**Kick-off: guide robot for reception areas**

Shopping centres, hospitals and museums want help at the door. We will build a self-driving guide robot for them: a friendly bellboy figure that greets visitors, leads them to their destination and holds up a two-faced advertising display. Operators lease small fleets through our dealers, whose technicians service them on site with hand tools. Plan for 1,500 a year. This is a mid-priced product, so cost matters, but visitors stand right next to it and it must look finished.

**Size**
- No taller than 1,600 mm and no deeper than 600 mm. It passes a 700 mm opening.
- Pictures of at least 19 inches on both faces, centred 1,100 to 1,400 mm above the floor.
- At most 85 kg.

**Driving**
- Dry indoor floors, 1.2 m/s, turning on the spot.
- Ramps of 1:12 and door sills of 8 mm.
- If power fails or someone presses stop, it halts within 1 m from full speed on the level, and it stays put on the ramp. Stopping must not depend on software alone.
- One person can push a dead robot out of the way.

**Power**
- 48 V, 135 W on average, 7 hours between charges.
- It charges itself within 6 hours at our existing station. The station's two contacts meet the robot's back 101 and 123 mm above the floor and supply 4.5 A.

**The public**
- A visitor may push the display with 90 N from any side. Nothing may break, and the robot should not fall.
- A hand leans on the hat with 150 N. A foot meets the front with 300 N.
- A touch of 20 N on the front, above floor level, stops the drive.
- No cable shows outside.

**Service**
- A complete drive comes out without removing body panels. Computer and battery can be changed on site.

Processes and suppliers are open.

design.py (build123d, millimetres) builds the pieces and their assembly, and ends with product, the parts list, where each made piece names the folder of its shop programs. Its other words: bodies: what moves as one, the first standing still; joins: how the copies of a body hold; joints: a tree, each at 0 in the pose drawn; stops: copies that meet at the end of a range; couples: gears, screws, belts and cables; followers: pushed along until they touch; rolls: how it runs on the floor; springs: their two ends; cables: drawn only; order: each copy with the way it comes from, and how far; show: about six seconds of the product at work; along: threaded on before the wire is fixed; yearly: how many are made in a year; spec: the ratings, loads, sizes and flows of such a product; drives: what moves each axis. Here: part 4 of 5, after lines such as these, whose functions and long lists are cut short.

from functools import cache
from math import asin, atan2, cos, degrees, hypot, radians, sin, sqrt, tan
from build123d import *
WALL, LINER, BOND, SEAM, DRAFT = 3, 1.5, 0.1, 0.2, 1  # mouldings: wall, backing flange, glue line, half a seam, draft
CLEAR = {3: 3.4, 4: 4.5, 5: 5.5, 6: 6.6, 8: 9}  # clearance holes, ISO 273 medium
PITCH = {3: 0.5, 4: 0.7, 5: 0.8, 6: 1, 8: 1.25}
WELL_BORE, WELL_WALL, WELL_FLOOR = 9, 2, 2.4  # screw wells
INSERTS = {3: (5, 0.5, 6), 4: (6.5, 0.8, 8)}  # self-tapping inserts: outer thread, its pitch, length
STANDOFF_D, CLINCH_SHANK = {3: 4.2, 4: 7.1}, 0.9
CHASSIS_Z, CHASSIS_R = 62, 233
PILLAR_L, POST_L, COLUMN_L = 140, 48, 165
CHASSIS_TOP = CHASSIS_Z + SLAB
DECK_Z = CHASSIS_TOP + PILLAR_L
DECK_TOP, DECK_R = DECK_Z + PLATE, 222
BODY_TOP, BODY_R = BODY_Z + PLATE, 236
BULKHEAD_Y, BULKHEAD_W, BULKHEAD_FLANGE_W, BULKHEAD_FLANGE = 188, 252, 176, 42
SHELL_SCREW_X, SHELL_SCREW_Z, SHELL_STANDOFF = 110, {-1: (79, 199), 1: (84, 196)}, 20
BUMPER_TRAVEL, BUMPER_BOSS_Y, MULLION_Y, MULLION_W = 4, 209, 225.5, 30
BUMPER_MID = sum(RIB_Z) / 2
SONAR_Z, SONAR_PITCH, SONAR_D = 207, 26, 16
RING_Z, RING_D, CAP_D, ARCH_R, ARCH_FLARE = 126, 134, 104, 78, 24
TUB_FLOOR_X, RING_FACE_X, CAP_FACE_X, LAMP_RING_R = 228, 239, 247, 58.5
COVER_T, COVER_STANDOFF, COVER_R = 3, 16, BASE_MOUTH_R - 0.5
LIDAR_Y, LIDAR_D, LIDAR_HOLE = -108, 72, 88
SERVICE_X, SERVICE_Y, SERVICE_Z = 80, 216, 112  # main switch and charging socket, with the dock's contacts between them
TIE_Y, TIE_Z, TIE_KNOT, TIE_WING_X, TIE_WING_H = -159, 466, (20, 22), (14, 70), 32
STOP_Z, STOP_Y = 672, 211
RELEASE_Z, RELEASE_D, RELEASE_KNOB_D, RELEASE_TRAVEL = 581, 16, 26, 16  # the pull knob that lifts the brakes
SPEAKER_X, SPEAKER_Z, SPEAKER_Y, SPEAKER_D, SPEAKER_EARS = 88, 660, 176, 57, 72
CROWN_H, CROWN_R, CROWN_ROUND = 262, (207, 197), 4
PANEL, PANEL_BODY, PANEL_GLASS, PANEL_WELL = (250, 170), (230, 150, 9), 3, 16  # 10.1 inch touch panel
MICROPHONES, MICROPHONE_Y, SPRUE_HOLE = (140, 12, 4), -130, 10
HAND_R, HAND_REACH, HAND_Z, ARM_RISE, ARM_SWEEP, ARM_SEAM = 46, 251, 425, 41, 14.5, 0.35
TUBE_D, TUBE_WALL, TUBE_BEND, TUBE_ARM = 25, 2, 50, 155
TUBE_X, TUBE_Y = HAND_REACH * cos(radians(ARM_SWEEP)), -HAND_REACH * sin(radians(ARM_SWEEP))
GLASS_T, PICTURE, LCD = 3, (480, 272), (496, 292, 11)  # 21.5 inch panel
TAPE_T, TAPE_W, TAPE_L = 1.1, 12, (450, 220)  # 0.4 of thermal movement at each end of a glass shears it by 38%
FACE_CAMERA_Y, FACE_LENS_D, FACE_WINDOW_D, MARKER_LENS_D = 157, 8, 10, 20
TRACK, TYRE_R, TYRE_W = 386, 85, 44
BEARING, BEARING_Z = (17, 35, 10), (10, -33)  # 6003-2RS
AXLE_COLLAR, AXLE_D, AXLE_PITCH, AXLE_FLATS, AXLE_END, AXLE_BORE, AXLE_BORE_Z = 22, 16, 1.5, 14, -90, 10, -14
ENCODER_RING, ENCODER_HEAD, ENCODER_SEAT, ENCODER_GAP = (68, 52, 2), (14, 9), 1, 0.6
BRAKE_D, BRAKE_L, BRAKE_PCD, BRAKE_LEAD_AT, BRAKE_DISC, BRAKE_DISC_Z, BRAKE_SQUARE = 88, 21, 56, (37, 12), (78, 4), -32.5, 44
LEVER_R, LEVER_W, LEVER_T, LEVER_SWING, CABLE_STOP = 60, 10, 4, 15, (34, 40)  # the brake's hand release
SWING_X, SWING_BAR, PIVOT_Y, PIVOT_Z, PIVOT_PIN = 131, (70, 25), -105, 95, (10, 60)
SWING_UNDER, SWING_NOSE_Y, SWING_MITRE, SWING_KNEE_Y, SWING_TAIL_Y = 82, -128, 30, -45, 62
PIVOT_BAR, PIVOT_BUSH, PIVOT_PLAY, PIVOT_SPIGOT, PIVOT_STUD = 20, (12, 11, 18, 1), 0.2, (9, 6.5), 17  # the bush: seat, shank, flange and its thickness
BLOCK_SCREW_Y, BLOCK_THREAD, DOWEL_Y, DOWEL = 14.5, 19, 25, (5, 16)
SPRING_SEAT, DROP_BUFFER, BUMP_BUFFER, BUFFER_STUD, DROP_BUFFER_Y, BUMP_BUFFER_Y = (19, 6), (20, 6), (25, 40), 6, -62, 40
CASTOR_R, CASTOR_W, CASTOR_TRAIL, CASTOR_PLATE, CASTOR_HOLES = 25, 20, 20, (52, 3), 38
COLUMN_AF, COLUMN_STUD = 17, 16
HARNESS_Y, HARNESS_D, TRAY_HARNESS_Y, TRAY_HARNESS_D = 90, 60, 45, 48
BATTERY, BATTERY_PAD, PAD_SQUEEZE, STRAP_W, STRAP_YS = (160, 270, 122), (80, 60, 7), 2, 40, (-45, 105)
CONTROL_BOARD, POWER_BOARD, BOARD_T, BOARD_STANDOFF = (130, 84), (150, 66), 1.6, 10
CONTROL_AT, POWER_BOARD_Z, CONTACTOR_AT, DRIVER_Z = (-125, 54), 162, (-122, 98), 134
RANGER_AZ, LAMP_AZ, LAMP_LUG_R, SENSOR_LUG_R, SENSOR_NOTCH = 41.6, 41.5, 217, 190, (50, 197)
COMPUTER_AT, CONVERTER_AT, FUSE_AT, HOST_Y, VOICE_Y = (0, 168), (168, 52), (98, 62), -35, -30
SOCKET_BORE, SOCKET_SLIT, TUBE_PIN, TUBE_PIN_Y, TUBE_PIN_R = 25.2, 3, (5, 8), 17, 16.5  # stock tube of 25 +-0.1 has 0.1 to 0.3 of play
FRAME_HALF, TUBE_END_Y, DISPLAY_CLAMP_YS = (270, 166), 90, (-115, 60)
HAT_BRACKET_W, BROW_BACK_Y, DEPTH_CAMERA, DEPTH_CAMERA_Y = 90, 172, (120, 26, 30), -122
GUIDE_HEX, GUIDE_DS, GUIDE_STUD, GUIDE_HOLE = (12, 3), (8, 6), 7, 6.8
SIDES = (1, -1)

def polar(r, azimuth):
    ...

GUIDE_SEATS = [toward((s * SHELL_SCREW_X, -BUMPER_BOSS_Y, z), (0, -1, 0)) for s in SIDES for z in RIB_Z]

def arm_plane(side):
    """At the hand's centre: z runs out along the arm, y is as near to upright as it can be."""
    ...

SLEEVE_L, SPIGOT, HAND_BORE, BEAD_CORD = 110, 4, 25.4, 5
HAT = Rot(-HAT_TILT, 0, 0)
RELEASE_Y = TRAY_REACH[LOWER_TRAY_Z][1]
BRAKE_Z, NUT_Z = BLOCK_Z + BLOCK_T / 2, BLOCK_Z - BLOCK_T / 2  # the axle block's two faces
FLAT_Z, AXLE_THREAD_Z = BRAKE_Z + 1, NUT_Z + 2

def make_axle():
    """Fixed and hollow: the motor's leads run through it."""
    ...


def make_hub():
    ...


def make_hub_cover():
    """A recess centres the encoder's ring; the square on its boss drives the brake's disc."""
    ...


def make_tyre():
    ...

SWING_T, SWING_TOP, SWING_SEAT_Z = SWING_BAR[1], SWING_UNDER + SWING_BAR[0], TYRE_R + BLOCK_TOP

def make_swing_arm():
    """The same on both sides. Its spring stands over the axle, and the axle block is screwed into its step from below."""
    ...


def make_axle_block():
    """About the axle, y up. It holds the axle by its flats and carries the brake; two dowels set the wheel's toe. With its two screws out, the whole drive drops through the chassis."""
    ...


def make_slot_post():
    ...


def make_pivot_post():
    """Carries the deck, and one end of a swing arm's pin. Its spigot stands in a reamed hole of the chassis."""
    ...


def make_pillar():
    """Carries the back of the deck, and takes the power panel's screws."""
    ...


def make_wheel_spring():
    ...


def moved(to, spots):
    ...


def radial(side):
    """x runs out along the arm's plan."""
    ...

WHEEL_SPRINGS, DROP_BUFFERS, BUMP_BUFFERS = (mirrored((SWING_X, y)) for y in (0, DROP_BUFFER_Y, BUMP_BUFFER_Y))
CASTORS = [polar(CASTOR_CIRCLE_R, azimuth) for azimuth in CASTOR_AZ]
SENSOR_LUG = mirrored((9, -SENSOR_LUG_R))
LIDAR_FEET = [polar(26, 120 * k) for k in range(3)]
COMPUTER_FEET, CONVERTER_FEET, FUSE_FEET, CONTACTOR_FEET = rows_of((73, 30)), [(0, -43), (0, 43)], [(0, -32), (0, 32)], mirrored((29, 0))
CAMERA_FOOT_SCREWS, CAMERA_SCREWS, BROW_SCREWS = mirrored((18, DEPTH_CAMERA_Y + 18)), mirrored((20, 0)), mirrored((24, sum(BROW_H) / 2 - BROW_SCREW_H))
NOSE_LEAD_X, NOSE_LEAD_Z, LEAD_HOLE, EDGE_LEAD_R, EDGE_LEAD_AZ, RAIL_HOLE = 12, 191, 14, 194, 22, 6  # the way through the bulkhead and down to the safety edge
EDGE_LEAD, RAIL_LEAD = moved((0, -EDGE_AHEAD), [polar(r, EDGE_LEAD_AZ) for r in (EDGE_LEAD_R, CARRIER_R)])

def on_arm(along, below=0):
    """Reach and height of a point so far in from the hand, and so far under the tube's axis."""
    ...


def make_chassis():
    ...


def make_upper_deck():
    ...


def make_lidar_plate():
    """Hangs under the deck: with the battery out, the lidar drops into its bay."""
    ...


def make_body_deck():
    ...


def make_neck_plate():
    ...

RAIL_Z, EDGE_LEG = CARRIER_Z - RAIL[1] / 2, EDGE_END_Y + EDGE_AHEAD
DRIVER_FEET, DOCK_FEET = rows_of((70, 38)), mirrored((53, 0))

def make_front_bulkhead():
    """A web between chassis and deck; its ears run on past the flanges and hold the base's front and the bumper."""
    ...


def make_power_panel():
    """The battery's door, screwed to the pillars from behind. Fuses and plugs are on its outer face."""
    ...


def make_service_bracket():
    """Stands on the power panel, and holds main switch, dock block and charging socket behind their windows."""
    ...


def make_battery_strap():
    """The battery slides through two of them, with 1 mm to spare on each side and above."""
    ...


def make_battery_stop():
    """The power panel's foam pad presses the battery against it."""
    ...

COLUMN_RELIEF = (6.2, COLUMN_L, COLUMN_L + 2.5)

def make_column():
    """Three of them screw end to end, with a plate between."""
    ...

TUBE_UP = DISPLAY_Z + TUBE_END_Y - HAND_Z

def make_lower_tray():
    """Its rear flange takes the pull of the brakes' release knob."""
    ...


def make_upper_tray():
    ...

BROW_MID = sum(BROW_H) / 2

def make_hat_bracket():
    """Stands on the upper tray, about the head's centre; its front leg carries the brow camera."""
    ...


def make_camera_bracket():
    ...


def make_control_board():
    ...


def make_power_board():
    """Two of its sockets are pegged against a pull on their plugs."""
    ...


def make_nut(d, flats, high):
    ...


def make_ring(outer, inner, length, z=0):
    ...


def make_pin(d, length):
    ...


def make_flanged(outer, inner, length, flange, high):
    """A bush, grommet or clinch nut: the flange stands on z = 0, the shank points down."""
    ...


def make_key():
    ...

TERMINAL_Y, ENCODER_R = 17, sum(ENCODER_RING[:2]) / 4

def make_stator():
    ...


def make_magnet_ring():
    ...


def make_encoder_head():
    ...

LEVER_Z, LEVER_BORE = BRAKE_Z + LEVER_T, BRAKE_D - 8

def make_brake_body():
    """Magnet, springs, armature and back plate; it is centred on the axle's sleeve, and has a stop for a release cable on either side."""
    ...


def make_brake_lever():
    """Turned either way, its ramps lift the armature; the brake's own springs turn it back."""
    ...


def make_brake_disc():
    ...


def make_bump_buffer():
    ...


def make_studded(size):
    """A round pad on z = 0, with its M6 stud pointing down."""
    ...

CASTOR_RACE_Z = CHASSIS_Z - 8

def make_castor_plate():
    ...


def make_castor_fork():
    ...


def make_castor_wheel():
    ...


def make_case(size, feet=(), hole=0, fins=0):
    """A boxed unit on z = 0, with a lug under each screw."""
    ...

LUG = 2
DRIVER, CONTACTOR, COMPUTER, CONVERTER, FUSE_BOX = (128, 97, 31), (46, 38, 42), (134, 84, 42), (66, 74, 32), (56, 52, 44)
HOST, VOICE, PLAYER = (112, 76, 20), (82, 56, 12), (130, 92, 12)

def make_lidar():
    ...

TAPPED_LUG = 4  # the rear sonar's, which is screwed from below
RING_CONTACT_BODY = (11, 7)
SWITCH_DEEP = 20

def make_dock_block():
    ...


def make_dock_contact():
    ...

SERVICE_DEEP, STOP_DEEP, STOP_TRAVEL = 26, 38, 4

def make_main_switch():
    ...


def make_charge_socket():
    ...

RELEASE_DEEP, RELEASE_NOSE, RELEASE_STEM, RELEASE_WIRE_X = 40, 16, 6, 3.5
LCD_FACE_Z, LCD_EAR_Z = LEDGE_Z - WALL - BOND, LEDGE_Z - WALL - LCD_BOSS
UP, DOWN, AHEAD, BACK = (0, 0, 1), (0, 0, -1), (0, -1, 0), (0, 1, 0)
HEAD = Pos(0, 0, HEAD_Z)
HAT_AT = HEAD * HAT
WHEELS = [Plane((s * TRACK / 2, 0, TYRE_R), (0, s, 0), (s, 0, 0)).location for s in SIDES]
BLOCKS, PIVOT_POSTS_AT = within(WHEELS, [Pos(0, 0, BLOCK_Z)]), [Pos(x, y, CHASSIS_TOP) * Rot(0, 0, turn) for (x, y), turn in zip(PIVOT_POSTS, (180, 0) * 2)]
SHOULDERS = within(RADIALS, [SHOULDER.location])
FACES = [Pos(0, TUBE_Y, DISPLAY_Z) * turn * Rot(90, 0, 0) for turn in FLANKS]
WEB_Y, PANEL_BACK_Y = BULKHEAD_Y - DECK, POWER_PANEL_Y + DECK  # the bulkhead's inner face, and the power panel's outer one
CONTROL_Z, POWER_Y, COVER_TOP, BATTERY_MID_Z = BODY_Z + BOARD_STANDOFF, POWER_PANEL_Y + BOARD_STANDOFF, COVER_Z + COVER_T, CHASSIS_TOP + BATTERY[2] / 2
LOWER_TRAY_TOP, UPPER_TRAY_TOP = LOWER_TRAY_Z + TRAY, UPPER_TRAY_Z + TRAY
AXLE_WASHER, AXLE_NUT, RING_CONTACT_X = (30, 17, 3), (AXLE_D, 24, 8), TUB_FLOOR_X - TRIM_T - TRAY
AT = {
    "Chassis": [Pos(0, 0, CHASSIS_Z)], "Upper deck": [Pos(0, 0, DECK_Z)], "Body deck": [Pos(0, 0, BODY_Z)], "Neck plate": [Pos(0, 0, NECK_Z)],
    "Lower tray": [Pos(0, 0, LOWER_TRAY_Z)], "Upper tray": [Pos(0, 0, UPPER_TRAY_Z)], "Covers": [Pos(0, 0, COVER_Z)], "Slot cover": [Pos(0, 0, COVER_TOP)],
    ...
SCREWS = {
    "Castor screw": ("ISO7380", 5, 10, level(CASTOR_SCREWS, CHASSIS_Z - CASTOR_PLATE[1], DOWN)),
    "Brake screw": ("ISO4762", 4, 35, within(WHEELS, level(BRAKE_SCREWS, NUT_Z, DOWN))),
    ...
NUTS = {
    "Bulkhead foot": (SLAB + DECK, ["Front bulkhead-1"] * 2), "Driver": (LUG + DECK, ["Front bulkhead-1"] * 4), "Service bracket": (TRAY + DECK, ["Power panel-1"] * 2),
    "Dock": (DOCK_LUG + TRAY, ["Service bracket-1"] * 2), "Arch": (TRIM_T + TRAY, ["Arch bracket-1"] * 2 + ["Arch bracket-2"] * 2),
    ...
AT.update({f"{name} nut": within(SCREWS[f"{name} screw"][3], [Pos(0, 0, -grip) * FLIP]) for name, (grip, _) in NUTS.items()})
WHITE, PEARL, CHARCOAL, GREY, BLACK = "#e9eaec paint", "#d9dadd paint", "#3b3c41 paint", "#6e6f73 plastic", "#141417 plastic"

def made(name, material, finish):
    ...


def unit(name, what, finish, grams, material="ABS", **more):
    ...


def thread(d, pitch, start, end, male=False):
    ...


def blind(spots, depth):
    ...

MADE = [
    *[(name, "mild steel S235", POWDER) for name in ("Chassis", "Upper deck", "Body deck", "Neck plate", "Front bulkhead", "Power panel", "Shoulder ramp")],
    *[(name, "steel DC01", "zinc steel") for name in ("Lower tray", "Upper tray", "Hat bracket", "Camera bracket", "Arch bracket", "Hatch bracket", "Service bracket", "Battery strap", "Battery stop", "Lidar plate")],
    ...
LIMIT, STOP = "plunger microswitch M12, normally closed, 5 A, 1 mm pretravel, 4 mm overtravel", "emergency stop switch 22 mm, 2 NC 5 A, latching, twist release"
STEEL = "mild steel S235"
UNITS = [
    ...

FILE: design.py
    unit("Service nut", "panel nut M19 x 1", "chrome", 3, "brass C360", threads=[thread(19, 1, (0, 0, 0), (0, 0, 3))]),
    unit("Lidar", "2D lidar 360 deg, 25 m, USB 5 V 2.5 W", BLACK, 190, threads=blind(LIDAR_FEET, 6)),
    unit("Sonar", "ultrasonic range sensor 40 kHz 5 V", "#9a9b9e plastic", 25), unit("Ranger", "infrared range sensor 5 V", "#2c2c30 plastic", 15),
    unit("Rear sonar", "ultrasonic range sensor 40 kHz 5 V, with M3 inserts", "#9a9b9e plastic", 27, threads=[thread(3, PITCH[3], (x, y, DECK_TOP), (x, y, DECK_TOP + TAPPED_LUG)) for x, y in SENSOR_LUG]),
    unit("Lamp", "LED marker lamp 12 V 0.5 W", "red plastic", 8, "PC"), unit("Lamp ring", "RGB LED ring, 24 lamps, 127 mm, 5 V 1.5 W", "white plastic", 14, "PC"),
    unit("Ring contact", "snap-in spring-pin connector, 3 poles, 2 A", BLACK, 2, "PA6"),
    unit("Bumper switch", LIMIT, BLACK, 28, "PBT-GF30", threads=[thread(12, 1, (0, 0, 0), (0, 0, 12), True)]), unit("Switch plunger", LIMIT, "steel", 5, STEEL),
    unit("Switch nut", "panel nut M12 x 1", "chrome", 1.2, "brass C360", threads=[thread(12, 1, (0, 0, 0), (0, 0, 2.5))]),
    unit("Safety edge", "rubber safety edge switch 23 mm, 8k2, 940 long", "#1d1d21 rubber", 220, "rubber EPDM"), unit("Carrier spacer", "round spacer 10 x 5.3 x 15", "blackened steel", 7, STEEL),
    *[unit(name, f"rubber grommet {d}, for sheet of {t}", "black rubber", 6, "rubber") for name, d, t in (("Deck grommet", HARNESS_D, 5), ("Tray grommet", TRAY_HARNESS_D, 2))],
    *[unit(name, f"rubber grommet 14, for sheet of {t}", "black rubber", 1, "rubber") for name, t in (("Chassis grommet", 8), ("Carrier grommet", 3), ("Nose grommet", 3))],
    unit("Tube bush", "rubber cable bush for a bore of 21", "black rubber", 3, "rubber"), unit("Hand ring", f"white silicone O-ring 24 x {BEAD_CORD}", "#f2f2f0 rubber", 2, "rubber"),
    *[unit(name, f"self-tapping insert M{size}, {INSERTS[size][0]} x {INSERTS[size][2]}", "brass", grams, "brass C360",
           threads=[thread(INSERTS[size][0], -INSERTS[size][1], (0, 0, 0), (0, 0, -INSERTS[size][2]), True), thread(size, PITCH[size], (0, 0, 0), (0, 0, -INSERTS[size][2]))])
      for name, size, grams in (("Guide insert", 4, 1.3), ("Shell insert", 4, 1.3), ("Speaker insert", 3, 0.6))],
    unit("Computer", "fanless navigation computer 12 V 25 W, with Wi-Fi and 4G", "aluminium", 950, "aluminium 6061-T6"),
    unit("Converter", "DC-DC converter 48 V to 12 V, 150 W", "aluminium", 320, "aluminium A380"), unit("Fuse box", "blade fuse box, 6 ways with return bar and self-resetting 5 A breakers, 32 V 30 A", BLACK, 110, "PBT-GF30 V0"),
    unit("Panel host", "Android computer module 12 V 8 W", "#2b2d31 paint", 260, "aluminium 6061-T6"), unit("Voice board", "audio codec and amplifier module 12 V 2 x 5 W", "green plastic", 70),
    unit("Microphone bar", "array of four MEMS microphones, 3.3 V", "green plastic", 9),
    unit("Depth camera", "depth camera, USB 5 V 2.5 W", BLACK, 150, threads=blind(CAMERA_SCREWS, -6)), unit("Brow camera", "stereo camera module, USB 5 V 1.5 W", "#1c1c20 plastic", 60),
    unit("Speaker", "loudspeaker 57 mm, 4 ohm 5 W", "blackened steel", 95, STEEL), unit("Touch panel", "touch display 10.1 inch, 12 V 5 W", BLACK, 520, "glass"),
    unit("Stop switch", STOP, "yellow plastic", 45, "PA6", threads=[thread(22, 1.5, (0, 0, 0), (0, 0, -14), True)]), unit("Stop button", STOP, "red plastic", 14, "PA6"),
    unit("Stop nut", "panel nut M22 x 1.5", BLACK, 2, "PA6", threads=[thread(22, 1.5, (0, 0, 0), (0, 0, 4))]),
    unit("Media player", "media player with two LVDS outputs and a USB hub 5 V, 12 V 6 W", "green plastic", 150), unit("Face camera", "camera module, USB 5 V 1 W", "#55565a plastic", 10),
    unit("Marker camera", "infrared marker camera, USB 5 V 2 W", BLACK, 35), unit("LCD", "TFT panel 21.5 inch, 1920 x 1080, 12 V 18 W", "#1a1a1d plastic", 2050, "glass"),
    *[unit(name, "toughened cover glass 518 x 346 x 3, black border" + more, "#1b1b1f plastic", 1320, "glass") for name, more in (("Front glass", ", lens hole"), ("Rear glass", ""))],
    *[unit(name, f"acrylic foam mounting tape {TAPE_W} x {TAPE_T}, {length} long", "black foam", length / 100, "foam") for name, length in zip(("Long tape", "Short tape"), TAPE_L)],
]
STANDARD = {"Column nut": "ISO4032 M8", "Pivot nut": "ISO4032 M8", "Axle nut": f"ISO4035 M{AXLE_D}x{AXLE_PITCH}", "Axle washer": f"ISO7089 M{AXLE_D}", "Guide clip": "DIN6799 5",
            **{name: f"ISO2338 {d}x{length}" for name, (d, length) in (("Tube pin", TUBE_PIN), ("Pivot pin", PIVOT_PIN), ("Block dowel", DOWEL))}, "Shell standoff": f"STANDOFF M4x{SHELL_STANDOFF}",
            **{f"{name} nut": f"CLINCH M{SCREWS[f'{name} screw'][1]}" for name in NUTS},
            "Board standoff": f"STANDOFF M3x{BOARD_STANDOFF}", "Cover standoff": f"STANDOFF M3x{COVER_STANDOFF}", "Bearing inner ring": "BEARING 6003", "Bearing outer ring": "BEARING 6003",
            **{name: f"{standard} {'' if standard == 'TAPPING' else 'M'}{d}x{length}" for name, (standard, d, length, _) in SCREWS.items()}}
PIECES = {**{k: v for row in MADE for k, v in made(*row).items()}, **{k: v for row in UNITS for k, v in row.items()}, **{name: {"bought": what} for name, what in STANDARD.items()}}
PIECES["Column"]["threads"] = [thread(8, PITCH[8], (0, 0, COLUMN_RELIEF[2]), (0, 0, COLUMN_L + COLUMN_STUD), True), thread(8, PITCH[8], (0, 0, 0), (0, 0, COLUMN_STUD + 1))]
PIECES["Axle"]["threads"] = [thread(AXLE_D, AXLE_PITCH, (0, 0, AXLE_END), (0, 0, AXLE_THREAD_Z), True)]


def copies(name, *numbers):
    return [f"{name}-{k}" for k in numbers]


def count(name, n):
    return copies(name, *range(1, n + 1))


def share(name, k, each):
    """The copies that belong to the k-th of several like groups."""
    return copies(name, *range((k - 1) * each + 1, k * each + 1))


HANDS, EACH_CASTOR = {1: "right", 2: "left"}, range(1, len(CASTORS) + 1)
BODIES = {"frame": ["Chassis-1"], "stop button": ["Stop button-1"], "release knob": ["Release knob-1"],
          "bumper": ["Bumper-1", *count("Bumper rib", 2), *count("Guide insert", 4), *count("Guide pin", 4), *count("Guide clip", 4)]}
for k, hand in HANDS.items():
    BODIES[f"{hand} swing arm"] = [*[f"{name}-{k}" for name in ("Swing arm", "Pivot pin", "Spring seat", "Axle block", "Axle", "Axle key", "Axle sleeve", "Axle washer", "Axle nut", "Stator", "Encoder head", "Brake body")],
                                   *share("Block dowel", k, 2), *share("Block screw", k, 2), *share("Brake screw", k, 3), *share("Bearing inner ring", k, 2)]
    BODIES[f"{hand} brake lever"] = [f"Brake lever-{k}"]
    BODIES[f"{hand} wheel"] = [f"{name}-{k}" for name in ("Hub", "Hub cover", "Magnet ring", "Tyre", "Encoder ring", "Brake disc")] + share("Hub screw", k, 6) + share("Bearing outer ring", k, 2)
    BODIES[f"{hand} plunger"] = [f"Switch plunger-{k}"]
for k in EACH_CASTOR:
    BODIES[f"castor fork {k}"], BODIES[f"castor wheel {k}"] = [f"Castor fork-{k}"], [f"Castor wheel-{k}"]

JOINS = [
    *[[f"{a}-{k}", f"{b}-{k}", "glue"] for k in HANDS for a, b in (("Magnet ring", "Hub"), ("Tyre", "Hub"), ("Encoder ring", "Hub cover"), ("Encoder head", "Stator"),
                                                                   ("Lamp ring", "Wheel arch"), ("Light ring", "Wheel arch"), ("Hand", "Sleeve"), ("Hand", "Tube"))],
    *[[f"{a}-{k}", f"{b}-{k}", "press"] for k in HANDS for a, b in (("Stator", "Axle"), ("Tube pin", "Tube"), ("Hand ring", "Tube"), ("Pivot pin", "Swing arm"))],
    *[[bush, post, "press"] for bush, post in zip(count("Pivot bush", 4), count("Pivot post", 4))],
    *[[contact, "Dock block-1", "press"] for contact in count("Dock contact", 2)],
    *[[f"{a}-{k}", f"{b}-{k}", "snap"] for k in HANDS for a, b in (("Wheel cap", "Light ring"), ("Ring contact", "Arch bracket"))],
    ["Edge rail-1", "Edge carrier-1", "weld"],
    *[[a, b, "glue"] for a, b in (("Right lens-1", "Base front-1"), ("Left lens-1", "Base front-1"), ("Lower trim-1", "Base front-1"), ("Lower trim-2", "Base rear-1"),
                                  ("Bumper rib-1", "Bumper-1"), ("Bumper rib-2", "Bumper-1"),
                                  ("Safety edge-1", "Edge rail-1"), ("Light trap-1", "Slot cover-1"), ("Battery pad-1", "Power panel-1"), ("Bow tie-1", "Collar-1"),
                                  ("Right eye-1", "Face shell-1"), ("Left eye-1", "Face shell-1"), ("Smile-1", "Face shell-1"), ("Touch panel-1", "Hat crown-1"), ("Microphone bar-1", "Hat crown-1"),
                                  ("Port cover-1", "Display front-1"))],
    *[[tape, other, "glue"] for k, others in ((1, ("Display front-1", "Front glass-1")), (2, ("Display rear-1", "Rear glass-1")))
      for tape in share("Long tape", k, 2) + share("Short tape", k, 2) for other in others],
    *[[dowel, f"Axle block-{k}", "press"] for k in HANDS for dowel in share("Block dowel", k, 2)],
    *[[race, f"{seat}-{k}", "press"] for k in HANDS for race, seat in zip(share("Bearing outer ring", k, 2), ("Hub", "Hub cover"))],
    *[[standoff, sheet, "press"] for standoffs, sheet in ((share("Board standoff", 1, 4), "Body deck-1"), (share("Board standoff", 2, 4) + count("Shell standoff", 4), "Power panel-1"),
                                                          (count("Cover standoff", 12), "Upper deck-1")) for standoff in standoffs],
    *[[f"{name} nut-{k}", sheet, "press"] for name, (_, sheets) in NUTS.items() for k, sheet in enumerate(sheets, 1)],
    *[[bush, f"Tube-{k}", "press"] for k in HANDS for bush in share("Tube bush", k, 2)],
    *[[f"Shoulder socket-{k}", f"Tube-{k}", "clamp"] for k in HANDS],
    *[[half, f"Tube-{k}", "clamp"] for k in HANDS for half in copies("Display clamp", k, k + 2) + copies("Display saddle", 3 - k, 5 - k)],
]


def swing_to(face_z, y, z):
    """The angle at which a level face of the swing arm meets a buffer's edge."""
    return round(degrees(atan2(z - PIVOT_Z, y - PIVOT_Y) - asin((face_z - PIVOT_Z) / hypot(y - PIVOT_Y, z - PIVOT_Z))), 2)


# Between its buffers a tyre drops 12 and rises 12. The foot of a 1:12 ramp takes 8 of the drop, and a threshold of 10 as much as 10 of the rise.
TRAVEL = [swing_to(SWING_UNDER, DROP_BUFFER_Y + DROP_BUFFER[0] / 2, CHASSIS_TOP + DROP_BUFFER[1]), swing_to(SWING_TOP, BUMP_BUFFER_Y + BUMP_BUFFER[0] / 2, DECK_Z - BUMP_BUFFER[1])]
LEVER_X = TRACK / 2 + LEVER_Z + LEVER_T / 2
JOINTS = [
    {"name": "bumper", "type": "slide", "on": "frame", "moves": "bumper", "at": [0, -BULKHEAD_Y, BUMPER_MID], "axis": BACK, "range": [0, BUMPER_TRAVEL]},
    {"name": "stop", "type": "slide", "on": "frame", "moves": "stop button", "at": [0, STOP_Y, STOP_Z], "axis": AHEAD, "range": [0, STOP_TRAVEL], "holds_by": ["Stop switch-1", "Stop button-1"]},
    {"name": "release", "type": "slide", "on": "frame", "moves": "release knob", "at": [0, RELEASE_Y, RELEASE_Z], "axis": BACK, "range": [0, RELEASE_TRAVEL], "holds_by": ["Release housing-1", "Release knob-1"]},
]
for s, hand in zip(SIDES, HANDS.values()):
    JOINTS += [{"name": f"{hand} swing", "type": "hinge", "on": "frame", "moves": f"{hand} swing arm", "at": [s * SWING_X, PIVOT_Y, PIVOT_Z], "axis": [1, 0, 0], "range": TRAVEL},
               {"name": f"{hand} wheel", "type": "hinge", "on": f"{hand} swing arm", "moves": f"{hand} wheel", "at": [s * TRACK / 2, 0, TYRE_R], "axis": [1, 0, 0]},
               {"name": f"{hand} release", "type": "hinge", "on": f"{hand} swing arm", "moves": f"{hand} brake lever", "at": [s * LEVER_X, 0, TYRE_R], "axis": [-1, 0, 0], "range": [0, LEVER_SWING]},
               {"name": f"{hand} switch", "type": "slide", "on": "frame", "moves": f"{hand} plunger", "at": [s * SHELL_SCREW_X, -BULKHEAD_Y, BUMPER_MID], "axis": BACK, "range": [0, BUMPER_TRAVEL]}]
for k, (x, y) in enumerate(CASTORS, 1):
    JOINTS += [{"name": f"swivel {k}", "type": "hinge", "on": "frame", "moves": f"castor fork {k}", "at": [x, y, CASTOR_RACE_Z], "axis": UP},
               {"name": f"castor {k}", "type": "hinge", "on": f"castor fork {k}", "moves": f"castor wheel {k}", "at": [x, y + CASTOR_TRAIL, CASTOR_R], "axis": [1, 0, 0]}]
STOPS = [{"joint": f"{hand} swing", "at": at, "between": [f"Swing arm-{k}", f"{buffer}-{k}"]} for k, hand in HANDS.items() for at, buffer in zip(TRAVEL, ("Drop buffer", "Bump buffer"))] + [
    *[{"joint": "release", "at": at, "between": ["Release knob-1", "Release housing-1"]} for at in (0, RELEASE_TRAVEL)],
    {"joint": "bumper", "at": 0, "between": ["Guide clip-1", "Front bulkhead-1"]}, {"joint": "bumper", "at": BUMPER_TRAVEL, "between": ["Guide pin-1", "Front bulkhead-1"]},
    {"joint": "stop", "at": STOP_TRAVEL, "between": ["Stop button-1", "Stop switch-1"]}]

SPRINGS = [{"copy": f"Wheel spring-{k}", "from": ["frame", [x, y, DECK_Z]], "to": [f"{HANDS[k]} swing arm", [x, y, SWING_TOP]]} for k, (x, y) in enumerate(WHEEL_SPRINGS, 1)] + [
    {"copy": f"Bumper spring-{k}", "from": ["frame", [seat.origin.X, -BULKHEAD_Y, seat.origin.Z]], "to": ["bumper", [seat.origin.X, GUIDE_HEX[1] - BUMPER_BOSS_Y, seat.origin.Z]]} for k, seat in enumerate(GUIDE_SEATS, 1)]

# ---------------------------------------------------------------- order of assembly


def put(names, way=None, travel=40):
    step = {"put": [names] if isinstance(names, str) else names}
    return {**step, "from": [round(v, 6) for v in way], "travel": travel} if way else step


def group(name, *steps):
    return {"group": name, "steps": list(steps)}


def drive_in(name, k=1, each=None):
    """The steps for a set of screws: those that come the same way go in together."""
    _, _, length, places = SCREWS[name]
    ways = {}
    for copy in share(name, k, each or len(places)):
        ways.setdefault(tuple(round(v, 6) + 0 for v in Plane(places[int(copy.rpartition("-")[2]) - 1]).z_dir), []).append(copy)
    return [put(names, way, length + 3) for way, names in ways.items()]


def nutted(sheet):
    """The steps for a sheet and its clinch nuts."""
    ways = {}
    for name, (_, sheets) in NUTS.items():
        for k, (at, holder) in enumerate(zip(AT[f"{name} nut"], sheets), 1):
            if holder == sheet:
                ways.setdefault(tuple(round(v, 6) + 0 for v in Plane(at).z_dir), []).append(f"{name} nut-{k}")
    return [put(sheet), *[put(names, way, 6) for way, names in ways.items()]]


def swing_steps(k):
    ways = dict(zip((2 * k - 1, 2 * k), (Vector(s, 0, 0) for s in SIDES)))
    return [*[group(f"pivot post {n}", put(f"Pivot post-{n}"), put(f"Pivot bush-{n}", -way, 15)) for n, way in ways.items()],
            group(f"swing {k}", put(f"Swing arm-{k}"), put(f"Pivot pin-{k}", (1, 0, 0), 50), put(f"Spring seat-{k}", UP, 10), *[put(f"@pivot post {n}", way, 25) for n, way in ways.items()]),
            put(f"@swing {k}", UP)]


def wheel_steps(k, s):
    out, inward = (s, 0, 0), (-s, 0, 0)
    outer, inner = ([f"Bearing inner ring-{n}", f"Bearing outer ring-{n}"] for n in (2 * k - 1, 2 * k))
    return [
        group(f"rotor {k}", put(f"Hub-{k}"), put(outer, inward, 45), put(f"Magnet ring-{k}", inward), put(f"Tyre-{k}", inward, 50)),
        group(f"side cover {k}", put(f"Hub cover-{k}"), put(inner, out, 25), put(f"Encoder ring-{k}", out, 10)),
        group(f"drive {k}", put(f"Axle-{k}"), put(f"Axle key-{k}", UP, 10), put(f"Stator-{k}", out), put(f"Encoder head-{k}", inward, 65),
              put(f"@rotor {k}", out, 50), put(f"@side cover {k}", inward, 65), *drive_in("Hub screw", k, 6)),
        group(f"wheel {k}", put(f"Axle block-{k}"), put(share("Block dowel", k, 2), UP, 12),
              put(f"Axle sleeve-{k}", out, 20), put([f"Brake {part}-{k}" for part in ("body", "disc", "lever")], out, 30), *drive_in("Brake screw", k, 3),
              put(f"@drive {k}", out, 70), put(f"Axle washer-{k}", inward, 20), put(f"Axle nut-{k}", inward, 20)),
        put(f"@wheel {k}", DOWN, 2 * TYRE_R), *drive_in("Block screw", k, 2),
    ]


def arch_steps(k, s):
    out = (s, 0, 0)
    return [group(f"wheel cover {k}", put(f"Wheel arch-{k}"), put(f"Lamp ring-{k}", out), put(f"Light ring-{k}", out)), put(f"@wheel cover {k}", out, 80),
            *drive_in("Arch screw", k, 2), put(f"Wheel cap-{k}", out)]


def ramp_steps(k):
    return [group(f"ramp {k}", *nutted(f"Shoulder ramp-{k}"), put(f"Shoulder socket-{k}", Plane(SHOULDERS[k - 1]).z_dir), *drive_in("Socket screw", k, 2)),
            put(f"@ramp {k}", UP, 200), *drive_in("Ramp foot screw", k, 4)]


def arm_steps(k, s):
    along = arm_plane(s).z_dir
    return [group(f"arm {k}", put(f"Tube-{k}"), put(f"Tube pin-{k}", Plane(SHOULDERS[k - 1]).z_dir, 12), put(f"Hand-{k}", UP, TUBE_UP + 50), put(f"Sleeve-{k}", -along, TUBE_ARM + 20),
                  put(f"Hand ring-{k}", UP, TUBE_UP), put(f"Tube bush-{2 * k - 1}", UP, 15), put(f"Tube bush-{2 * k}", -along, 15)),
            put(f"@arm {k}", along, TUBE_ARM), *drive_in("Pinch screw", k, 2)]


def screen_steps(k, way, shell, glass):
    return [put(shell), put(f"LCD-{k}", -Vector(way)), *drive_in("LCD screw", k, 4), put(share("Long tape", k, 2) + share("Short tape", k, 2), way, 10), put(glass, way, 10)]


def sensor_step(copy, azimuth, back):
    return {"put": [copy], "path": [[*polar(-back, azimuth), 0], [0, 0, 60]]}


HAT_UP = Plane(HAT).z_dir
ORDER = [
    put("Chassis-1"), put("Chassis grommet-1", UP, 10), put(count("Drop buffer", 2), UP, 10), *swing_steps(1), *swing_steps(2), put(count("Pivot nut", 4), DOWN, 15),
    *[put([f"Castor {part}-{k}" for part in ("plate", "fork", "wheel")], DOWN) for k in EACH_CASTOR], *drive_in("Castor screw"),
    put(count("Battery strap", 2) + ["Battery stop-1"], UP), *drive_in("Strap screw"), put("Contactor-1", UP), *drive_in("Contactor screw"), put(count("Wheel spring", 2), UP),
    put(count("Pillar", 2), UP, 150), *drive_in("Foot screw"), put(count("Lamp", 2), UP), *drive_in("Lamp screw"),
    group("bumper", put("Bumper-1"), put(count("Bumper rib", 2), AHEAD), put(count("Guide insert", 4), BACK, 15), put(count("Guide pin", 4), BACK, 15), put(count("Bumper spring", 4), BACK, 30)),
    group("base front", put("Base front-1"), put(share("Shell insert", 1, 4), BACK, 15), put(["Right lens-1", "Left lens-1"], BACK, 20), put("Lower trim-1", AHEAD)),
    group("nose", *nutted("Front bulkhead-1"), put(count("Nose grommet", 2), AHEAD, 10), put("Motor driver-1", BACK), *drive_in("Driver screw"),
          *[put([f"Bumper switch-{k}", f"Switch plunger-{k}"], BACK) for k in HANDS], put(count("Switch nut", 2), AHEAD, 30),
          put("@base front", AHEAD, 200), *drive_in("Base front screw"), put("@bumper", AHEAD, 160),
          *[put(f"Guide clip-{k}", -Plane(at).x_dir, 12) for k, at in enumerate(AT["Guide clip"], 1)]),
    put("@nose", AHEAD, 260), *drive_in("Bulkhead foot screw"),
    group("lidar", put("Lidar plate-1"), put("Lidar-1", UP), *drive_in("Lidar screw")),
    group("deck", put("Upper deck-1"), put(count("Cover standoff", 12), DOWN, 20), put(count("Slot post", 4), UP), *drive_in("Post screw"), put("Deck grommet-1", UP, 10),
          put(count("Bump buffer", 2), DOWN), *drive_in("Buffer screw"), put(copies("Spring seat", 3, 4), DOWN, 10), put("@lidar", DOWN, 50), *drive_in("Lidar plate screw"),
          put("Rear sonar-1", BACK, 45), *drive_in("Rear sonar screw")),
    put("@deck", UP, 60), *drive_in("Deck screw"), put(count("Bulkhead top screw", 2), DOWN, DECK_Z - CHASSIS_Z + 10),
    *[step for k, s in zip(HANDS, SIDES) for step in (group(f"arch bracket {k}", *nutted(f"Arch bracket-{k}"), put(f"Ring contact-{k}", (-s, 0, 0), 15)), put(f"@arch bracket {k}", BACK, 220))],
    *drive_in("Arch foot screw"),
    sensor_step("Sonar-1", 0, 25), sensor_step("Ranger-1", RANGER_AZ, 22), sensor_step("Ranger-2", -RANGER_AZ, 22), *drive_in("Sensor screw"),
    group("safety edge", put("Edge carrier-1"), put("Edge rail-1", DOWN), put("Carrier grommet-1", UP, 10), put("Safety edge-1", DOWN), put(count("Carrier spacer", 4), UP)), put("@safety edge", DOWN, 70), *drive_in("Carrier screw"),
    put("Top cover-1", UP, 50), {"put": ["Front cover-1"], "path": [[0, 0, 6], [0, -160, 0]]}, *drive_in("Cover screw"),
    group("slot cover", put("Slot cover-1"), put("Light trap-1", AHEAD, 10)), put("@slot cover", UP), *drive_in("Slot cover screw"),
    *[group(f"hatch bracket {k}", *nutted(f"Hatch bracket-{k}")) for k in HANDS],
    group("body deck", *nutted("Body deck-1"), put(share("Board standoff", 1, 4), DOWN, 12), put("Deck grommet-2", UP, 10), put("Control board-1", UP), *drive_in("Control screw"),
          put(["Computer-1", "Converter-1", "Fuse box-1"], UP), *drive_in("Unit screw"), *[put(f"@hatch bracket {k}", UP) for k in HANDS], *drive_in("Hatch foot screw"),
          put(share("Column", 1, 4), UP), *drive_in("Column screw")),
    put("@body deck", UP), *drive_in("Body screw"), *ramp_steps(1), *ramp_steps(2),
    group("neck", *nutted("Neck plate-1")), put("@neck", UP), put(share("Column", 2, 4), UP), put("Skirt-1", UP, 380), *arm_steps(1, 1), *arm_steps(2, -1),
    group("depth camera", put("Camera bracket-1"), put("Depth camera-1", AHEAD), *drive_in("Camera screw")), put("@depth camera", UP, 190), *drive_in("Camera foot screw"),
    group("collar", put("Collar-1"), put("Bow tie-1", BACK, 20)), put("@collar", UP, TUBE_UP + 10), *drive_in("Collar screw"),
    group("lower tray", *nutted("Lower tray-1"), put("Tray grommet-1", UP, 10), put("Panel host-1", UP), *drive_in("Host screw"),
          put(["Release housing-1", "Release knob-1"], BACK, 45), put("Release nut-1", AHEAD, 45)),
    put("@lower tray", UP, 60), put(share("Column", 3, 4), UP),
    group("upper tray", *nutted("Upper tray-1"), put("Tray grommet-2", UP, 10), put("Voice board-1", UP), *drive_in("Voice screw")), put("@upper tray", UP, 60), put(count("Column nut", 4), UP),
    group("hat bracket", *nutted("Hat bracket-1")), put("@hat bracket", UP), put(count("Hat foot screw", 4), UP, 220),
    group("face", put("Face shell-1"), put(share("Shell insert", 2, 4), BACK, 15), put(["Right eye-1", "Left eye-1", "Smile-1"], BACK, 20)), put("@face", AHEAD, 230), *drive_in("Face screw"),
    group("head rear", put("Head rear-1"), put(count("Speaker insert", 4), AHEAD, 12), put(count("Speaker", 2), AHEAD), *drive_in("Speaker screw"), put(["Stop switch-1", "Stop button-1"], BACK, 55), put("Stop nut-1", AHEAD, 45)),
    put("@head rear", BACK, 230), *drive_in("Head rear screw"),
    put("Hat band-1", HAT_UP, 150), put("Brow camera-1", HAT_UP, 130), *drive_in("Brow screw"),
    group("crown", put("Hat crown-1"), put("Microphone bar-1", -HAT_UP, 115)), put("@crown", HAT_UP, 120), *drive_in("Crown screw"), put("Touch panel-1", HAT_UP, 20),
    group("display frame", *nutted("Display frame-1"), put(count("Display saddle", 4), BACK), *drive_in("Saddle screw"),
          put(["Media player-1", "Face camera-1", "Marker camera-1"], AHEAD), *drive_in("Frame screw")),
    put("@display frame", UP, FRAME_HALF[1] + TUBE_END_Y + 10), put(count("Display clamp", 4), AHEAD), *drive_in("Clamp screw"),
    group("front screen", *screen_steps(1, AHEAD, "Display front-1", "Front glass-1"), put(share("Shell insert", 3, 4), BACK, 15), put("Port cover-1", BACK, 25)),
    put("@front screen", AHEAD, 50), *drive_in("Display front screw"),
    group("rear screen", *screen_steps(2, BACK, "Display rear-1", "Rear glass-1")), put("@rear screen", BACK, 50), *drive_in("Display rear screw"),
    # The drives go in from below, with the base on its trestle, and the rest from behind. They come out so for service.
    *wheel_steps(1, 1), *wheel_steps(2, -1),
    put("Battery-1", BACK, 380),
    group("service bracket", *nutted("Service bracket-1"), put(["Dock block-1", *count("Dock contact", 2)], BACK), *drive_in("Dock screw"),
          put(["Main switch-1", "Charge socket-1"], BACK), put(count("Service nut", 2), AHEAD, 30)),
    group("power panel", *nutted("Power panel-1"), put(share("Board standoff", 2, 4) + count("Shell standoff", 4), AHEAD, 25), put("Battery pad-1", AHEAD, 10),
          put("Power board-1", BACK), *drive_in("Power screw"), put("@service bracket", BACK), *drive_in("Service bracket screw")),
    put("@power panel", BACK, 110), *drive_in("Panel screw"),
    group("base rear", put("Base rear-1"), put("Lower trim-2", BACK)), put("@base rear", BACK, 260), *drive_in("Base rear screw"),
    *arch_steps(1, 1), *arch_steps(2, -1), put("Hatch-1", BACK, 100), *drive_in("Hatch screw"),
]

# ---------------------------------------------------------------- cables

# No two sockets of a board take the same plug. Those of the control board stand upright behind the hatch; those of the power board lie at its edges.
CONTROL_PLUGS = {"tail": (-44, -32), "left loom": (-16, -32), "right loom": (17, -32), "driver": (42, -32), "rear sonar": (-20, 33), "computer": (0, 33), "stop": (22, 33), "supply": (40, 33)}
POWER_PLUGS = {"battery": (69, 13, 1, 0), "gauge": (69, -3, 1, 0), "converter": (69, -18, 1, 0), "drive": (-69, 13, -1, 0), "tail": (-69, -11, -1, 0),
               "switch": (36, 27, 0, 1), "dock": (0, 27, 0, 1), "socket": (-36, 27, 0, 1)}  # with the way that the lead leaves
BEND, STRAND = 3.4, 3  # a bend's radius in cable diameters; a lead of a loom


def lead(d, *corners, finish="black rubber", moving=("frame", 0), radii={}):
    """A cable through these corners, each rounded to its least radius. moving: the body that carries its first so many points."""
    points = [Vector(p) for p in corners]
    ways = [(b - a).normalized() for a, b in zip(points, points[1:])]
    marks = [(points[0], ways[0])]
    for k, (p, a, b) in enumerate(zip(points[1:], ways, ways[1:]), 1):
        r, turn = radii.get(k, BEND * d), radians(a.get_angle(b))
        marks += [(p - a * r * tan(turn / 2), a), (p + (b - a).normalized() * (r / cos(turn / 2) - r), (a + b).normalized()), (p + b * r * tan(turn / 2), b)]
    marks.append((points[-1], ways[-1]))
    marks = [mark for mark, before in zip(marks, [None, *marks]) if not before or (mark[0] - before[0]).length > 0.5]
    return {"d": d, "finish": finish, "through": [[moving[0] if k < moving[1] else "frame", [round(v, 2) for v in p], [round(v, 4) for v in way]] for k, (p, way) in enumerate(marks)]}


def strand(corners, k):
    """The corners of a loom's k-th lead: six lie round the first."""
    points = [Vector(p) for p in corners]
    ways = [(b - a).normalized() for a, b in zip(points, points[1:])]
    shift = Vector(*polar(STRAND + 0.1 if k else 0, 60 * k))
    laid = [points[0] + shift]
    for p, a, b in zip(points[1:], ways, ways[1:] + ways[-1:]):
        shift -= a * shift.dot(a + b) / a.dot(a + b)
        laid.append(p + shift)
    return laid


def control(plug, z):
    """A lead's first two corners at the control board: it rises to z."""
    x, y = moved(CONTROL_AT, [CONTROL_PLUGS[plug]])[0]
    return (x, y, CONTROL_Z + BOARD_T + 8), (x, y, z)


def power(plug, out):
    """A lead's first two corners at the power board, whose y points down."""
    x, y, u, v = POWER_PLUGS[plug]
    return (x, POWER_LEAD_Y, POWER_BOARD_Z - y), (x + u * out, POWER_LEAD_Y, POWER_BOARD_Z - y - v * out)


def down(x, y, z):
    """From z through the harness holes to under the deck."""
    return (x, y, z), (x, y, LOOM_Z)


def seen(frame, *points):
    return [(frame * Pos(*p)).position for p in points]


LOOM_Z, LOOM_X, RING_LEAD_Z, POWER_LEAD_Y, DRIVER_FACE_Y, BATTERY_PORT_Y = 201.5, 86, 204, POWER_Y + BOARD_T + 4, DRIVER[2] - WEB_Y, 138
COMPUTER_PORT_Y, CONVERTER_PORT_Y, FUSE_PORT_Y = COMPUTER_AT[1] - COMPUTER[1] / 2, CONVERTER_AT[1] + CONVERTER[1] / 2, FUSE_AT[1] + FUSE_BOX[1] / 2
FUSE_SIDE_X, FUSE_TOP, CONTACTOR_TOP, HOST_PORT_Y, VOICE_PORT_Y = FUSE_AT[0] - FUSE_BOX[0] / 2, BODY_TOP + FUSE_BOX[2], CHASSIS_TOP + CONTACTOR[2], HOST_Y + HOST[1] / 2, VOICE_Y + VOICE[1] / 2
HOST_TOP, HOST_PORT_Z, VOICE_PORT_Z, SERVICE_TAIL = LOWER_TRAY_TOP + HOST[2], LOWER_TRAY_TOP + 15, UPPER_TRAY_TOP + 9, (SERVICE_Y - SERVICE_DEEP + 4, SERVICE_Z - 2)
RED, GREY_LEAD, BLUE = "red rubber", "grey rubber", "blue rubber"
LOOMS = {s: [*control(f"{hand} loom", z), *down(s * 14, 81, z), (s * LOOM_X, 42, LOOM_Z), (s * LOOM_X, -124, LOOM_Z)] for s, hand, z in ((1, "right", 336), (-1, "left", 323))}


def branch(s, k, corners, *way):
    """A lead that follows a loom for so many of its corners, and then goes its own way."""
    return [*strand(LOOMS[s], k)[:corners], *way]


def side_leads(s, hand):
    wheel_x, contact_x, (brake_y, brake_z) = s * (TRACK / 2 - 7), s * (RING_CONTACT_X - RING_CONTACT_BODY[1] / 2), moved((0, TYRE_R), [BRAKE_LEAD_AT])[0]
    lamp = seen(Rot(0, 0, s * LAMP_AZ), (s * 13, -195, LOOM_Z), (s * 13, -195, 79), (s * 13, -225, 79))
    return [
        lead(5, (wheel_x, 0, TYRE_R + TERMINAL_Y), (wheel_x, 0, TYRE_R), (s * 86, 0, TYRE_R), (s * 88, 0, 125), (s * 88, -70, 150), (s * 88, -136, 135), (s * 50, -136, 135), (s * 50, DRIVER_FACE_Y, 135),
             moving=(f"{hand} swing arm", 6)),
        lead(STRAND, *branch(s, 1, 5, (s * 104, 34, LOOM_Z), (s * 104, 34, 160), (s * 104, 62, 128), (s * 104, brake_y, brake_z), (s * (TRACK / 2 + BRAKE_Z), brake_y, brake_z))[::-1],
             moving=(f"{hand} swing arm", 2), finish=GREY_LEAD),
        lead(STRAND, *branch(s, 2, 5, (s * 104, 20, RING_LEAD_Z), (s * 160, 20, RING_LEAD_Z), (contact_x, 0, RING_LEAD_Z), (contact_x, 0, RING_Z + LAMP_RING_R + RING_CONTACT_BODY[0] / 2)), finish=GREY_LEAD),
        lead(STRAND, *branch(s, 3, 6, *seen(Rot(0, 0, s * RANGER_AZ), (0, -180, SONAR_Z - 4), (0, -DECK_R - 1, SONAR_Z - 4))), finish=GREY_LEAD),
        lead(STRAND, *branch(s, 4, 6, (s * SHELL_SCREW_X, -142, BUMPER_MID), (s * SHELL_SCREW_X, SWITCH_DEEP - WEB_Y, BUMPER_MID)), finish=GREY_LEAD),
        lead(STRAND, *branch(s, 5, 6, *lamp), finish=GREY_LEAD),
        *[lead(1.6, (s * SPEAKER_X, SPEAKER_Y - 22, SPEAKER_Z + k), (s * SPEAKER_X, 50 - k, SPEAKER_Z + k), (s * 14, 50 - k, 715), (s * 14, 50 - k, VOICE_PORT_Z - k), (s * 28, VOICE_PORT_Y, VOICE_PORT_Z - k), finish=colour)
          for k, colour in ((1, RED), (-1, "black rubber"))],
    ]


def release_cable(s, hand):
    """A Bowden cable: its sheath, from a brake's stop to the knob's housing, and its wire, from lever to knob."""
    x, z, near = s * LEVER_X, TYRE_R + LEVER_R, s * RELEASE_WIRE_X
    sheath = lead(5, (x, CABLE_STOP[1], z), (x, 92, z), (x, 92, LOOM_Z), *down(near, 92, 330)[::-1], (near, 64, 410), (near, 64, RELEASE_Z), (near, RELEASE_Y - RELEASE_DEEP, RELEASE_Z),
                  moving=(f"{hand} swing arm", 1), radii=dict.fromkeys(range(1, 7), 28))
    ends = [f"{hand} brake lever", [x, LEVER_W / 2, z], BACK], ["release knob", [near, RELEASE_Y - RELEASE_TRAVEL - 3, RELEASE_Z], BACK]
    return [sheath, {"d": 1.5, "finish": "steel", "through": [ends[0], *sheath["through"], ends[1]]}]


def up_tube(s):
    """From the shoulder through a tube to the media player."""
    x, z = on_arm(TUBE_ARM + 42)
    return [*seen(Rot(0, 0, radial(s)), (x, 0, z), (HAND_REACH, 0, HAND_Z)), *seen(FACES[0], (s * TUBE_X, TUBE_END_Y + 8, 0), (s * TUBE_X, TUBE_END_Y + 38, 11), (s * 170, TUBE_END_Y + 38, 11), (s * 170, -30, 8), (s * PLAYER[0] / 2, -30, 8))]


SHOULDER_Z = on_arm(TUBE_ARM + 42)[1]
# Supply and drives
#   48 V, 3 A steady, 15 A for seconds: battery -> power board (15 A fuse) -> main switch -> drive fuse 10 A -> contactor -> motor driver (2 x 6 A peak) -> each hub motor,
#     by a hybrid lead through its axle: three phases, Hall sensors and encoder. The pack's 960 Wh give 7 hours at the rated 135 W.
#   48 V, 3 A: power board (5 A fuse) -> converter.
#   Charge, 55.3 V, 4.5 A: dock contacts or socket -> diode and 7.5 A fuse on the power board -> battery. On the dock the player switches both panels off and the host sleeps,
#     so the robot takes 0.5 A and the pack fills in 5 hours. The tail lead brings the dock's voltage, its infrared beams, the socket's third pole and the pack's gauge to the control board.
#   12 V, 9.5 A: converter -> fuse box -> computer 2.1 A, display 3.8 A (left tube), panel host with touch panel and voice board 2 A, control board 1.4 A (2.9 A while the brakes lift).
#   5 V, 0.9 A: control board -> two sonars, two rangers, two lamp rings, dock receivers. USB 5 V: computer -> lidar, depth camera; host -> brow camera; player -> two cameras.
#   Brakes, 12 V, 1 A each to lift and 0.25 A to hold, by the two looms: any loss of supply lets their springs close them, which stops the robot at 1.1 to 1.3 m/s2 and holds it on 6 degrees.
#     The knob under the stop button lifts both by cable, with no supply. Its contact lies in series with the stop's first channel, so the contactor is open while they are lifted.
#   Stop, two channels: one contact of the button feeds the contactor's coil and the driver's first stop input, the other the brakes and its second. The controller compares both
#     and reads the contactor's mirror contact. Coil and brakes also drop if its watchdog runs out, and while the charger's plug is in the socket.
#   Bumper switches and safety edge take away the driver's forward enable without the controller, which reads them too and switches the two red lamps.
#   CAN joins control board, driver, computer and pack. Video and USB go up the right tube. The return bar of the fuse box is bonded to the frame at one screw.
CABLES = [
    *[lead(d, *power(plug, 81), (150, BATTERY_PORT_Y, power(plug, 0)[0][2]), (BATTERY[0] / 2, BATTERY_PORT_Y, power(plug, 0)[0][2]), finish=colour) for plug, d, colour in (("battery", 6, RED), ("gauge", 3, BLUE))],
    *[lead(d, *power(plug, 25), (s * (SERVICE_X - 9.5), *SERVICE_TAIL), finish=RED) for plug, d, s in (("switch", 6, 1), ("socket", 5, -1))],
    lead(5, *power("dock", POWER_BOARD_Z - POWER_PLUGS["dock"][1] - SERVICE_Z), (0, SERVICE_Y, SERVICE_Z), finish=RED),
    lead(6, *power("drive", 81), (-150, 138, 149), (-122, 111, 149), (-122, 111, CONTACTOR_TOP), finish=RED),
    lead(6, (-112, 88, CONTACTOR_TOP), (-112, 88, 172), (-89, 60, 172), (-89, -126, 172), (-30, -126, 100), (-30, DRIVER_FACE_Y, 100), finish=RED),
    lead(5, *power("converter", 81), (150, 135, LOOM_Z), *down(12, 106, 328)[::-1], (110, 124, 328), (186, 112, 292), (186, CONVERTER_PORT_Y, 292), finish=RED),
    lead(6, (150, CONVERTER_PORT_Y, 283), (150, 110, 283), (108, 110, 283), (108, FUSE_PORT_Y, 283), finish=RED),
    lead(2.5, (FUSE_SIDE_X, 42, 279), (60, 42, 279), (60, 17, 279), (84, 17, 279), (FUSE_AT[0] - 3, FUSE_AT[1] + FUSE_FEET[0][1] - 2, BODY_TOP + LUG + 2), finish="green rubber"),
    lead(4, *control("supply", 350), (85, 50, 350), (85, 50, FUSE_TOP), finish=RED),
    lead(5, (86, FUSE_PORT_Y, 298), (86, 140, 298), (COMPUTER[0] / 2, 140, 298), finish=RED),
    lead(6, (FUSE_SIDE_X, 60, 283), (20, 50, 283), (-40, -10, SHOULDER_Z), *up_tube(-1), finish=RED, radii={4: TUBE_BEND}),
    lead(7, (30, COMPUTER_PORT_Y, SHOULDER_Z), (30, -8, SHOULDER_Z), *up_tube(1), radii={3: TUBE_BEND}),
    lead(4, (110, 50, FUSE_TOP), (110, 50, 370), (-12, 40, 540), (-12, 40, HOST_PORT_Z), (-12, HOST_PORT_Y, HOST_PORT_Z), finish=RED),
    lead(4, *control("computer", 298), (-61, 108, 298), (-61, COMPUTER_PORT_Y, 298), finish=BLUE),
    lead(4, *control("stop", 365), (12, 50, 410), (12, 50, STOP_Z), (0, 130, STOP_Z), (0, STOP_Y + WELL_FLOOR - STOP_DEEP, STOP_Z), finish="yellow rubber"),
    lead(2.5, *[(x, y + 3.5, z) for x, y, z in (*control("stop", 365), (12, 50, 410))], (12, 56, RELEASE_Z - 28), (0, 138, RELEASE_Z - 28), (0, 138, RELEASE_Z - RELEASE_D / 2), finish="yellow rubber"),
    lead(5, *control("driver", 305), *down(0, 72, 305), (0, -135, LOOM_Z), (0, -135, 160), (0, DRIVER_FACE_Y, 160), finish=BLUE),
    lead(5, *control("tail", 310), (-32, 72, 310), *down(-11, 101, 310), (-150, 135, LOOM_Z), *power("tail", 81)[::-1], finish=BLUE),
    lead(3, *control("rear sonar", 318), (-55, 115, 318), *down(0, 109, 318), (0, DECK_R + 1, LOOM_Z), finish=GREY_LEAD),
    lead(STRAND, *branch(-1, 0, 4, (-112, 72, LOOM_Z), (-132, 84, 160), (-132, 84, CONTACTOR_TOP)), finish="yellow rubber"),
    lead(STRAND, *branch(-1, 6, 6, (-NOSE_LEAD_X, -148, NOSE_LEAD_Z), (-NOSE_LEAD_X, -197, NOSE_LEAD_Z), (-NOSE_LEAD_X, -211, LOOM_Z), (-NOSE_LEAD_X, -DECK_R - 1, LOOM_Z)), finish=GREY_LEAD),
    lead(STRAND, *branch(1, 6, 6, (NOSE_LEAD_X, -148, NOSE_LEAD_Z), (NOSE_LEAD_X, EDGE_LEAD[1], NOSE_LEAD_Z), (*EDGE_LEAD, NOSE_LEAD_Z), (*EDGE_LEAD, RAIL_Z), (*RAIL_LEAD, RAIL_Z)), finish=GREY_LEAD),
    *side_leads(1, "right"), *side_leads(-1, "left"), *release_cable(1, "right"), *release_cable(-1, "left"),
    lead(4, (0, LIDAR_Y + LIDAR_D / 2, 220), (0, -30, 220), (22, 30, 220), (22, 92, 220), (22, 92, 284), (22, COMPUTER_PORT_Y, 284)),
    lead(4, (0, DEPTH_CAMERA_Y, TIE_Z), (0, -50, TIE_Z), (-27, -50, 283), (-27, COMPUTER_PORT_Y, 283)),
    lead(5, (-COMPUTER[0] / 2, 140, 298), (-86, 140, 298), (-86, 140, 340), (-70, 55, 420), (-2, 56, 520), (-2, 56, HOST_PORT_Z), (-2, HOST_PORT_Y, HOST_PORT_Z), finish=BLUE),
    lead(4, (-22, -8, HOST_TOP), (-22, -8, 660), (-8, 38, 720), (-8, 38, VOICE_PORT_Z), (-8, VOICE_PORT_Y, VOICE_PORT_Z)),
    lead(5, (22, -8, HOST_TOP), (22, -8, 660), (0, 56, 725), (0, 56, 805), *seen(HAT_AT, (75, 0, 190), (75, 0, CROWN_H - PANEL_GLASS - PANEL_BODY[2]))),
    lead(4, (6, -20, HOST_TOP), (6, -20, 660), (4, 36, 725), (4, 36, 812), *seen(HAT_AT, (0, -80, BROW_MID), (0, -BROW_BACK_Y, BROW_MID))),
    lead(4, *seen(HAT_AT, (58, MICROPHONE_Y, CROWN_H - WALL - BOND - MICROPHONES[2]), (58, MICROPHONE_Y, 180)), (30, VOICE_Y, 815), (30, VOICE_Y, UPPER_TRAY_TOP + VOICE[2])),
    *[lead(2, *seen(FACES[0], (s * PLAYER[0] / 2, 20, 8), (s * 130, 20, 8), (s * 130, 20, s * (LCD_FACE_Z - LCD[2]))), finish=GREY_LEAD) for s in SIDES],
    lead(4, *seen(FACES[0], (-20, PLAYER[1] / 2, 8), (-20, 90, 8), (0, 130, 8), (0, FACE_CAMERA_Y - 7, 8))),
    lead(4, *seen(FACES[0], (20, PLAYER[1] / 2, 8), (20, 82, 8), (5, 116, -8), (5, FRAME_HALF[1] + 1, -8))),
]


if __name__ == "__main__":
    assembly = Compound(children=[
        *[at * make_chassis() for at in AT["Chassis"]],  # Chassis
        Location() * make_front_bulkhead(),  # Front bulkhead-1
        Location() * make_power_panel(),  # Power panel-1
        Location() * make_service_bracket(),  # Service bracket-1
        *[at * make_pillar() for at in AT["Pillar"]],  # Pillar
        *[at * make_pivot_post() for at in PIVOT_POSTS_AT],  # Pivot post
        *[at * make_nut(8, 13, 6.8) for at in AT["Pivot nut"]],  # Pivot nut
        *[at * make_upper_deck() for at in AT["Upper deck"]],  # Upper deck
        *[at * make_slot_post() for at in AT["Slot post"]],  # Slot post
        *[at * make_body_deck() for at in AT["Body deck"]],  # Body deck
        *[at * make_column() for at in AT["Column"]],  # Column
        *[at * make_nut(8, 13, 6.8) for at in AT["Column nut"]],  # Column nut
        *[at * make_neck_plate() for at in AT["Neck plate"]],  # Neck plate
        *[at * make_lower_tray() for at in AT["Lower tray"]],  # Lower tray
        *[at * make_upper_tray() for at in AT["Upper tray"]],  # Upper tray
        HEAD * make_hat_bracket(),  # Hat bracket-1
        Location() * make_camera_bracket(),  # Camera bracket-1
        *[at * make_swing_arm() for at in AT["Swing arm"]],  # Swing arm
        *[at * make_pin(*PIVOT_PIN) for at in AT["Pivot pin"]],  # Pivot pin
        *[at * make_flanged(PIVOT_BUSH[0] + 0.03, PIVOT_PIN[0] + 0.05, *PIVOT_BUSH[1:]) for at in AT["Pivot bush"]],  # Pivot bush
        *[at * make_axle_block() for at in BLOCKS],  # Axle block
        *[at * make_pin(*DOWEL) for at in AT["Block dowel"]],  # Block dowel
        *[at * make_studded(SPRING_SEAT) for at in AT["Spring seat"]],  # Spring seat
        *[at * make_wheel_spring() for at in AT["Wheel spring"]],  # Wheel spring
        *[at * make_studded(DROP_BUFFER) for at in AT["Drop buffer"]],  # Drop buffer
        *[at * make_bump_buffer() for at in AT["Bump buffer"]],  # Bump buffer
        *[at * make_brake_body() for at in WHEELS],  # Brake body
        *[at * make_brake_disc() for at in WHEELS],  # Brake disc
        *[at * make_brake_lever() for at in WHEELS],  # Brake lever

        *[at * make_ring(AXLE_COLLAR, BEARING[0] + 0.1, BEARING_Z[1] - BRAKE_Z) for at in AT["Axle sleeve"]],  # Axle sleeve
        *[at * make_ring(*AXLE_WASHER) for at in AT["Axle washer"]],  # Axle washer
        *[at * make_nut(*AXLE_NUT) for at in AT["Axle nut"]],  # Axle nut
        *[at * make_axle() for at in WHEELS],  # Axle
        *[at * make_key() for at in WHEELS],  # Axle key
        *[at * make_stator() for at in WHEELS],  # Stator
        *[at * make_encoder_head() for at in WHEELS],  # Encoder head
        *[at * make_ring(*ENCODER_RING) for at in AT["Encoder ring"]],  # Encoder ring
        *[at * make_ring(22.8, BEARING[0], BEARING[2]) for at in AT["Bearing"]],  # Bearing inner ring
        *[at * make_ring(BEARING[1], 22.9, BEARING[2]) for at in AT["Bearing"]],  # Bearing outer ring
        *[at * make_magnet_ring() for at in WHEELS],  # Magnet ring
        *[at * make_hub() for at in WHEELS],  # Hub
        *[at * make_hub_cover() for at in WHEELS],  # Hub cover
        *[at * make_tyre() for at in WHEELS],  # Tyre
        *[at * make_castor_plate() for at in AT["Castor"]],  # Castor plate
        *[at * make_castor_fork() for at in AT["Castor"]],  # Castor fork
        *[at * make_castor_wheel() for at in AT["Castor wheel"]],  # Castor wheel
        *[at * make_battery_strap() for at in AT["Battery strap"]],  # Battery strap
        *[at * make_battery_stop() for at in AT["Battery stop"]],  # Battery stop
        *[at * make_case(BATTERY) for at in AT["Battery"]],  # Battery
        *[at * make_case(BATTERY_PAD) for at in AT["Battery pad"]],  # Battery pad
        *[at * make_ring(STANDOFF_D[4], 4, SHELL_STANDOFF) for at in AT["Shell standoff"]],  # Shell standoff
        *[at * make_ring(STANDOFF_D[3], 3, BOARD_STANDOFF) for at in AT["Board standoff"]],  # Board standoff
        *[at * make_control_board() for at in AT["Control board"]],  # Control board
        *[at * make_power_board() for at in AT["Power board"]],  # Power board
        *[at * make_case(DRIVER, tuple(DRIVER_FEET), CLEAR[4]) for at in AT["Motor driver"]],  # Motor driver
        *[at * make_case(CONTACTOR, tuple(CONTACTOR_FEET), CLEAR[4]) for at in AT["Contactor"]],  # Contactor
        *[at * make_dock_block() for at in AT["Dock block"]],  # Dock block
        *[at * make_dock_contact() for at in AT["Dock contact"]],  # Dock contact
        *[at * make_main_switch() for at in AT["Main switch"]],  # Main switch
        *[at * make_charge_socket() for at in AT["Charge socket"]],  # Charge socket
        *[at * make_nut(19, 22, 3) for at in AT["Service nut"]],  # Service nut
        *[at * make_lidar() for at in AT["Lidar"]],  # Lidar
        *[at * make_lidar_plate() for at in AT["Lidar plate"]],  # Lidar plate
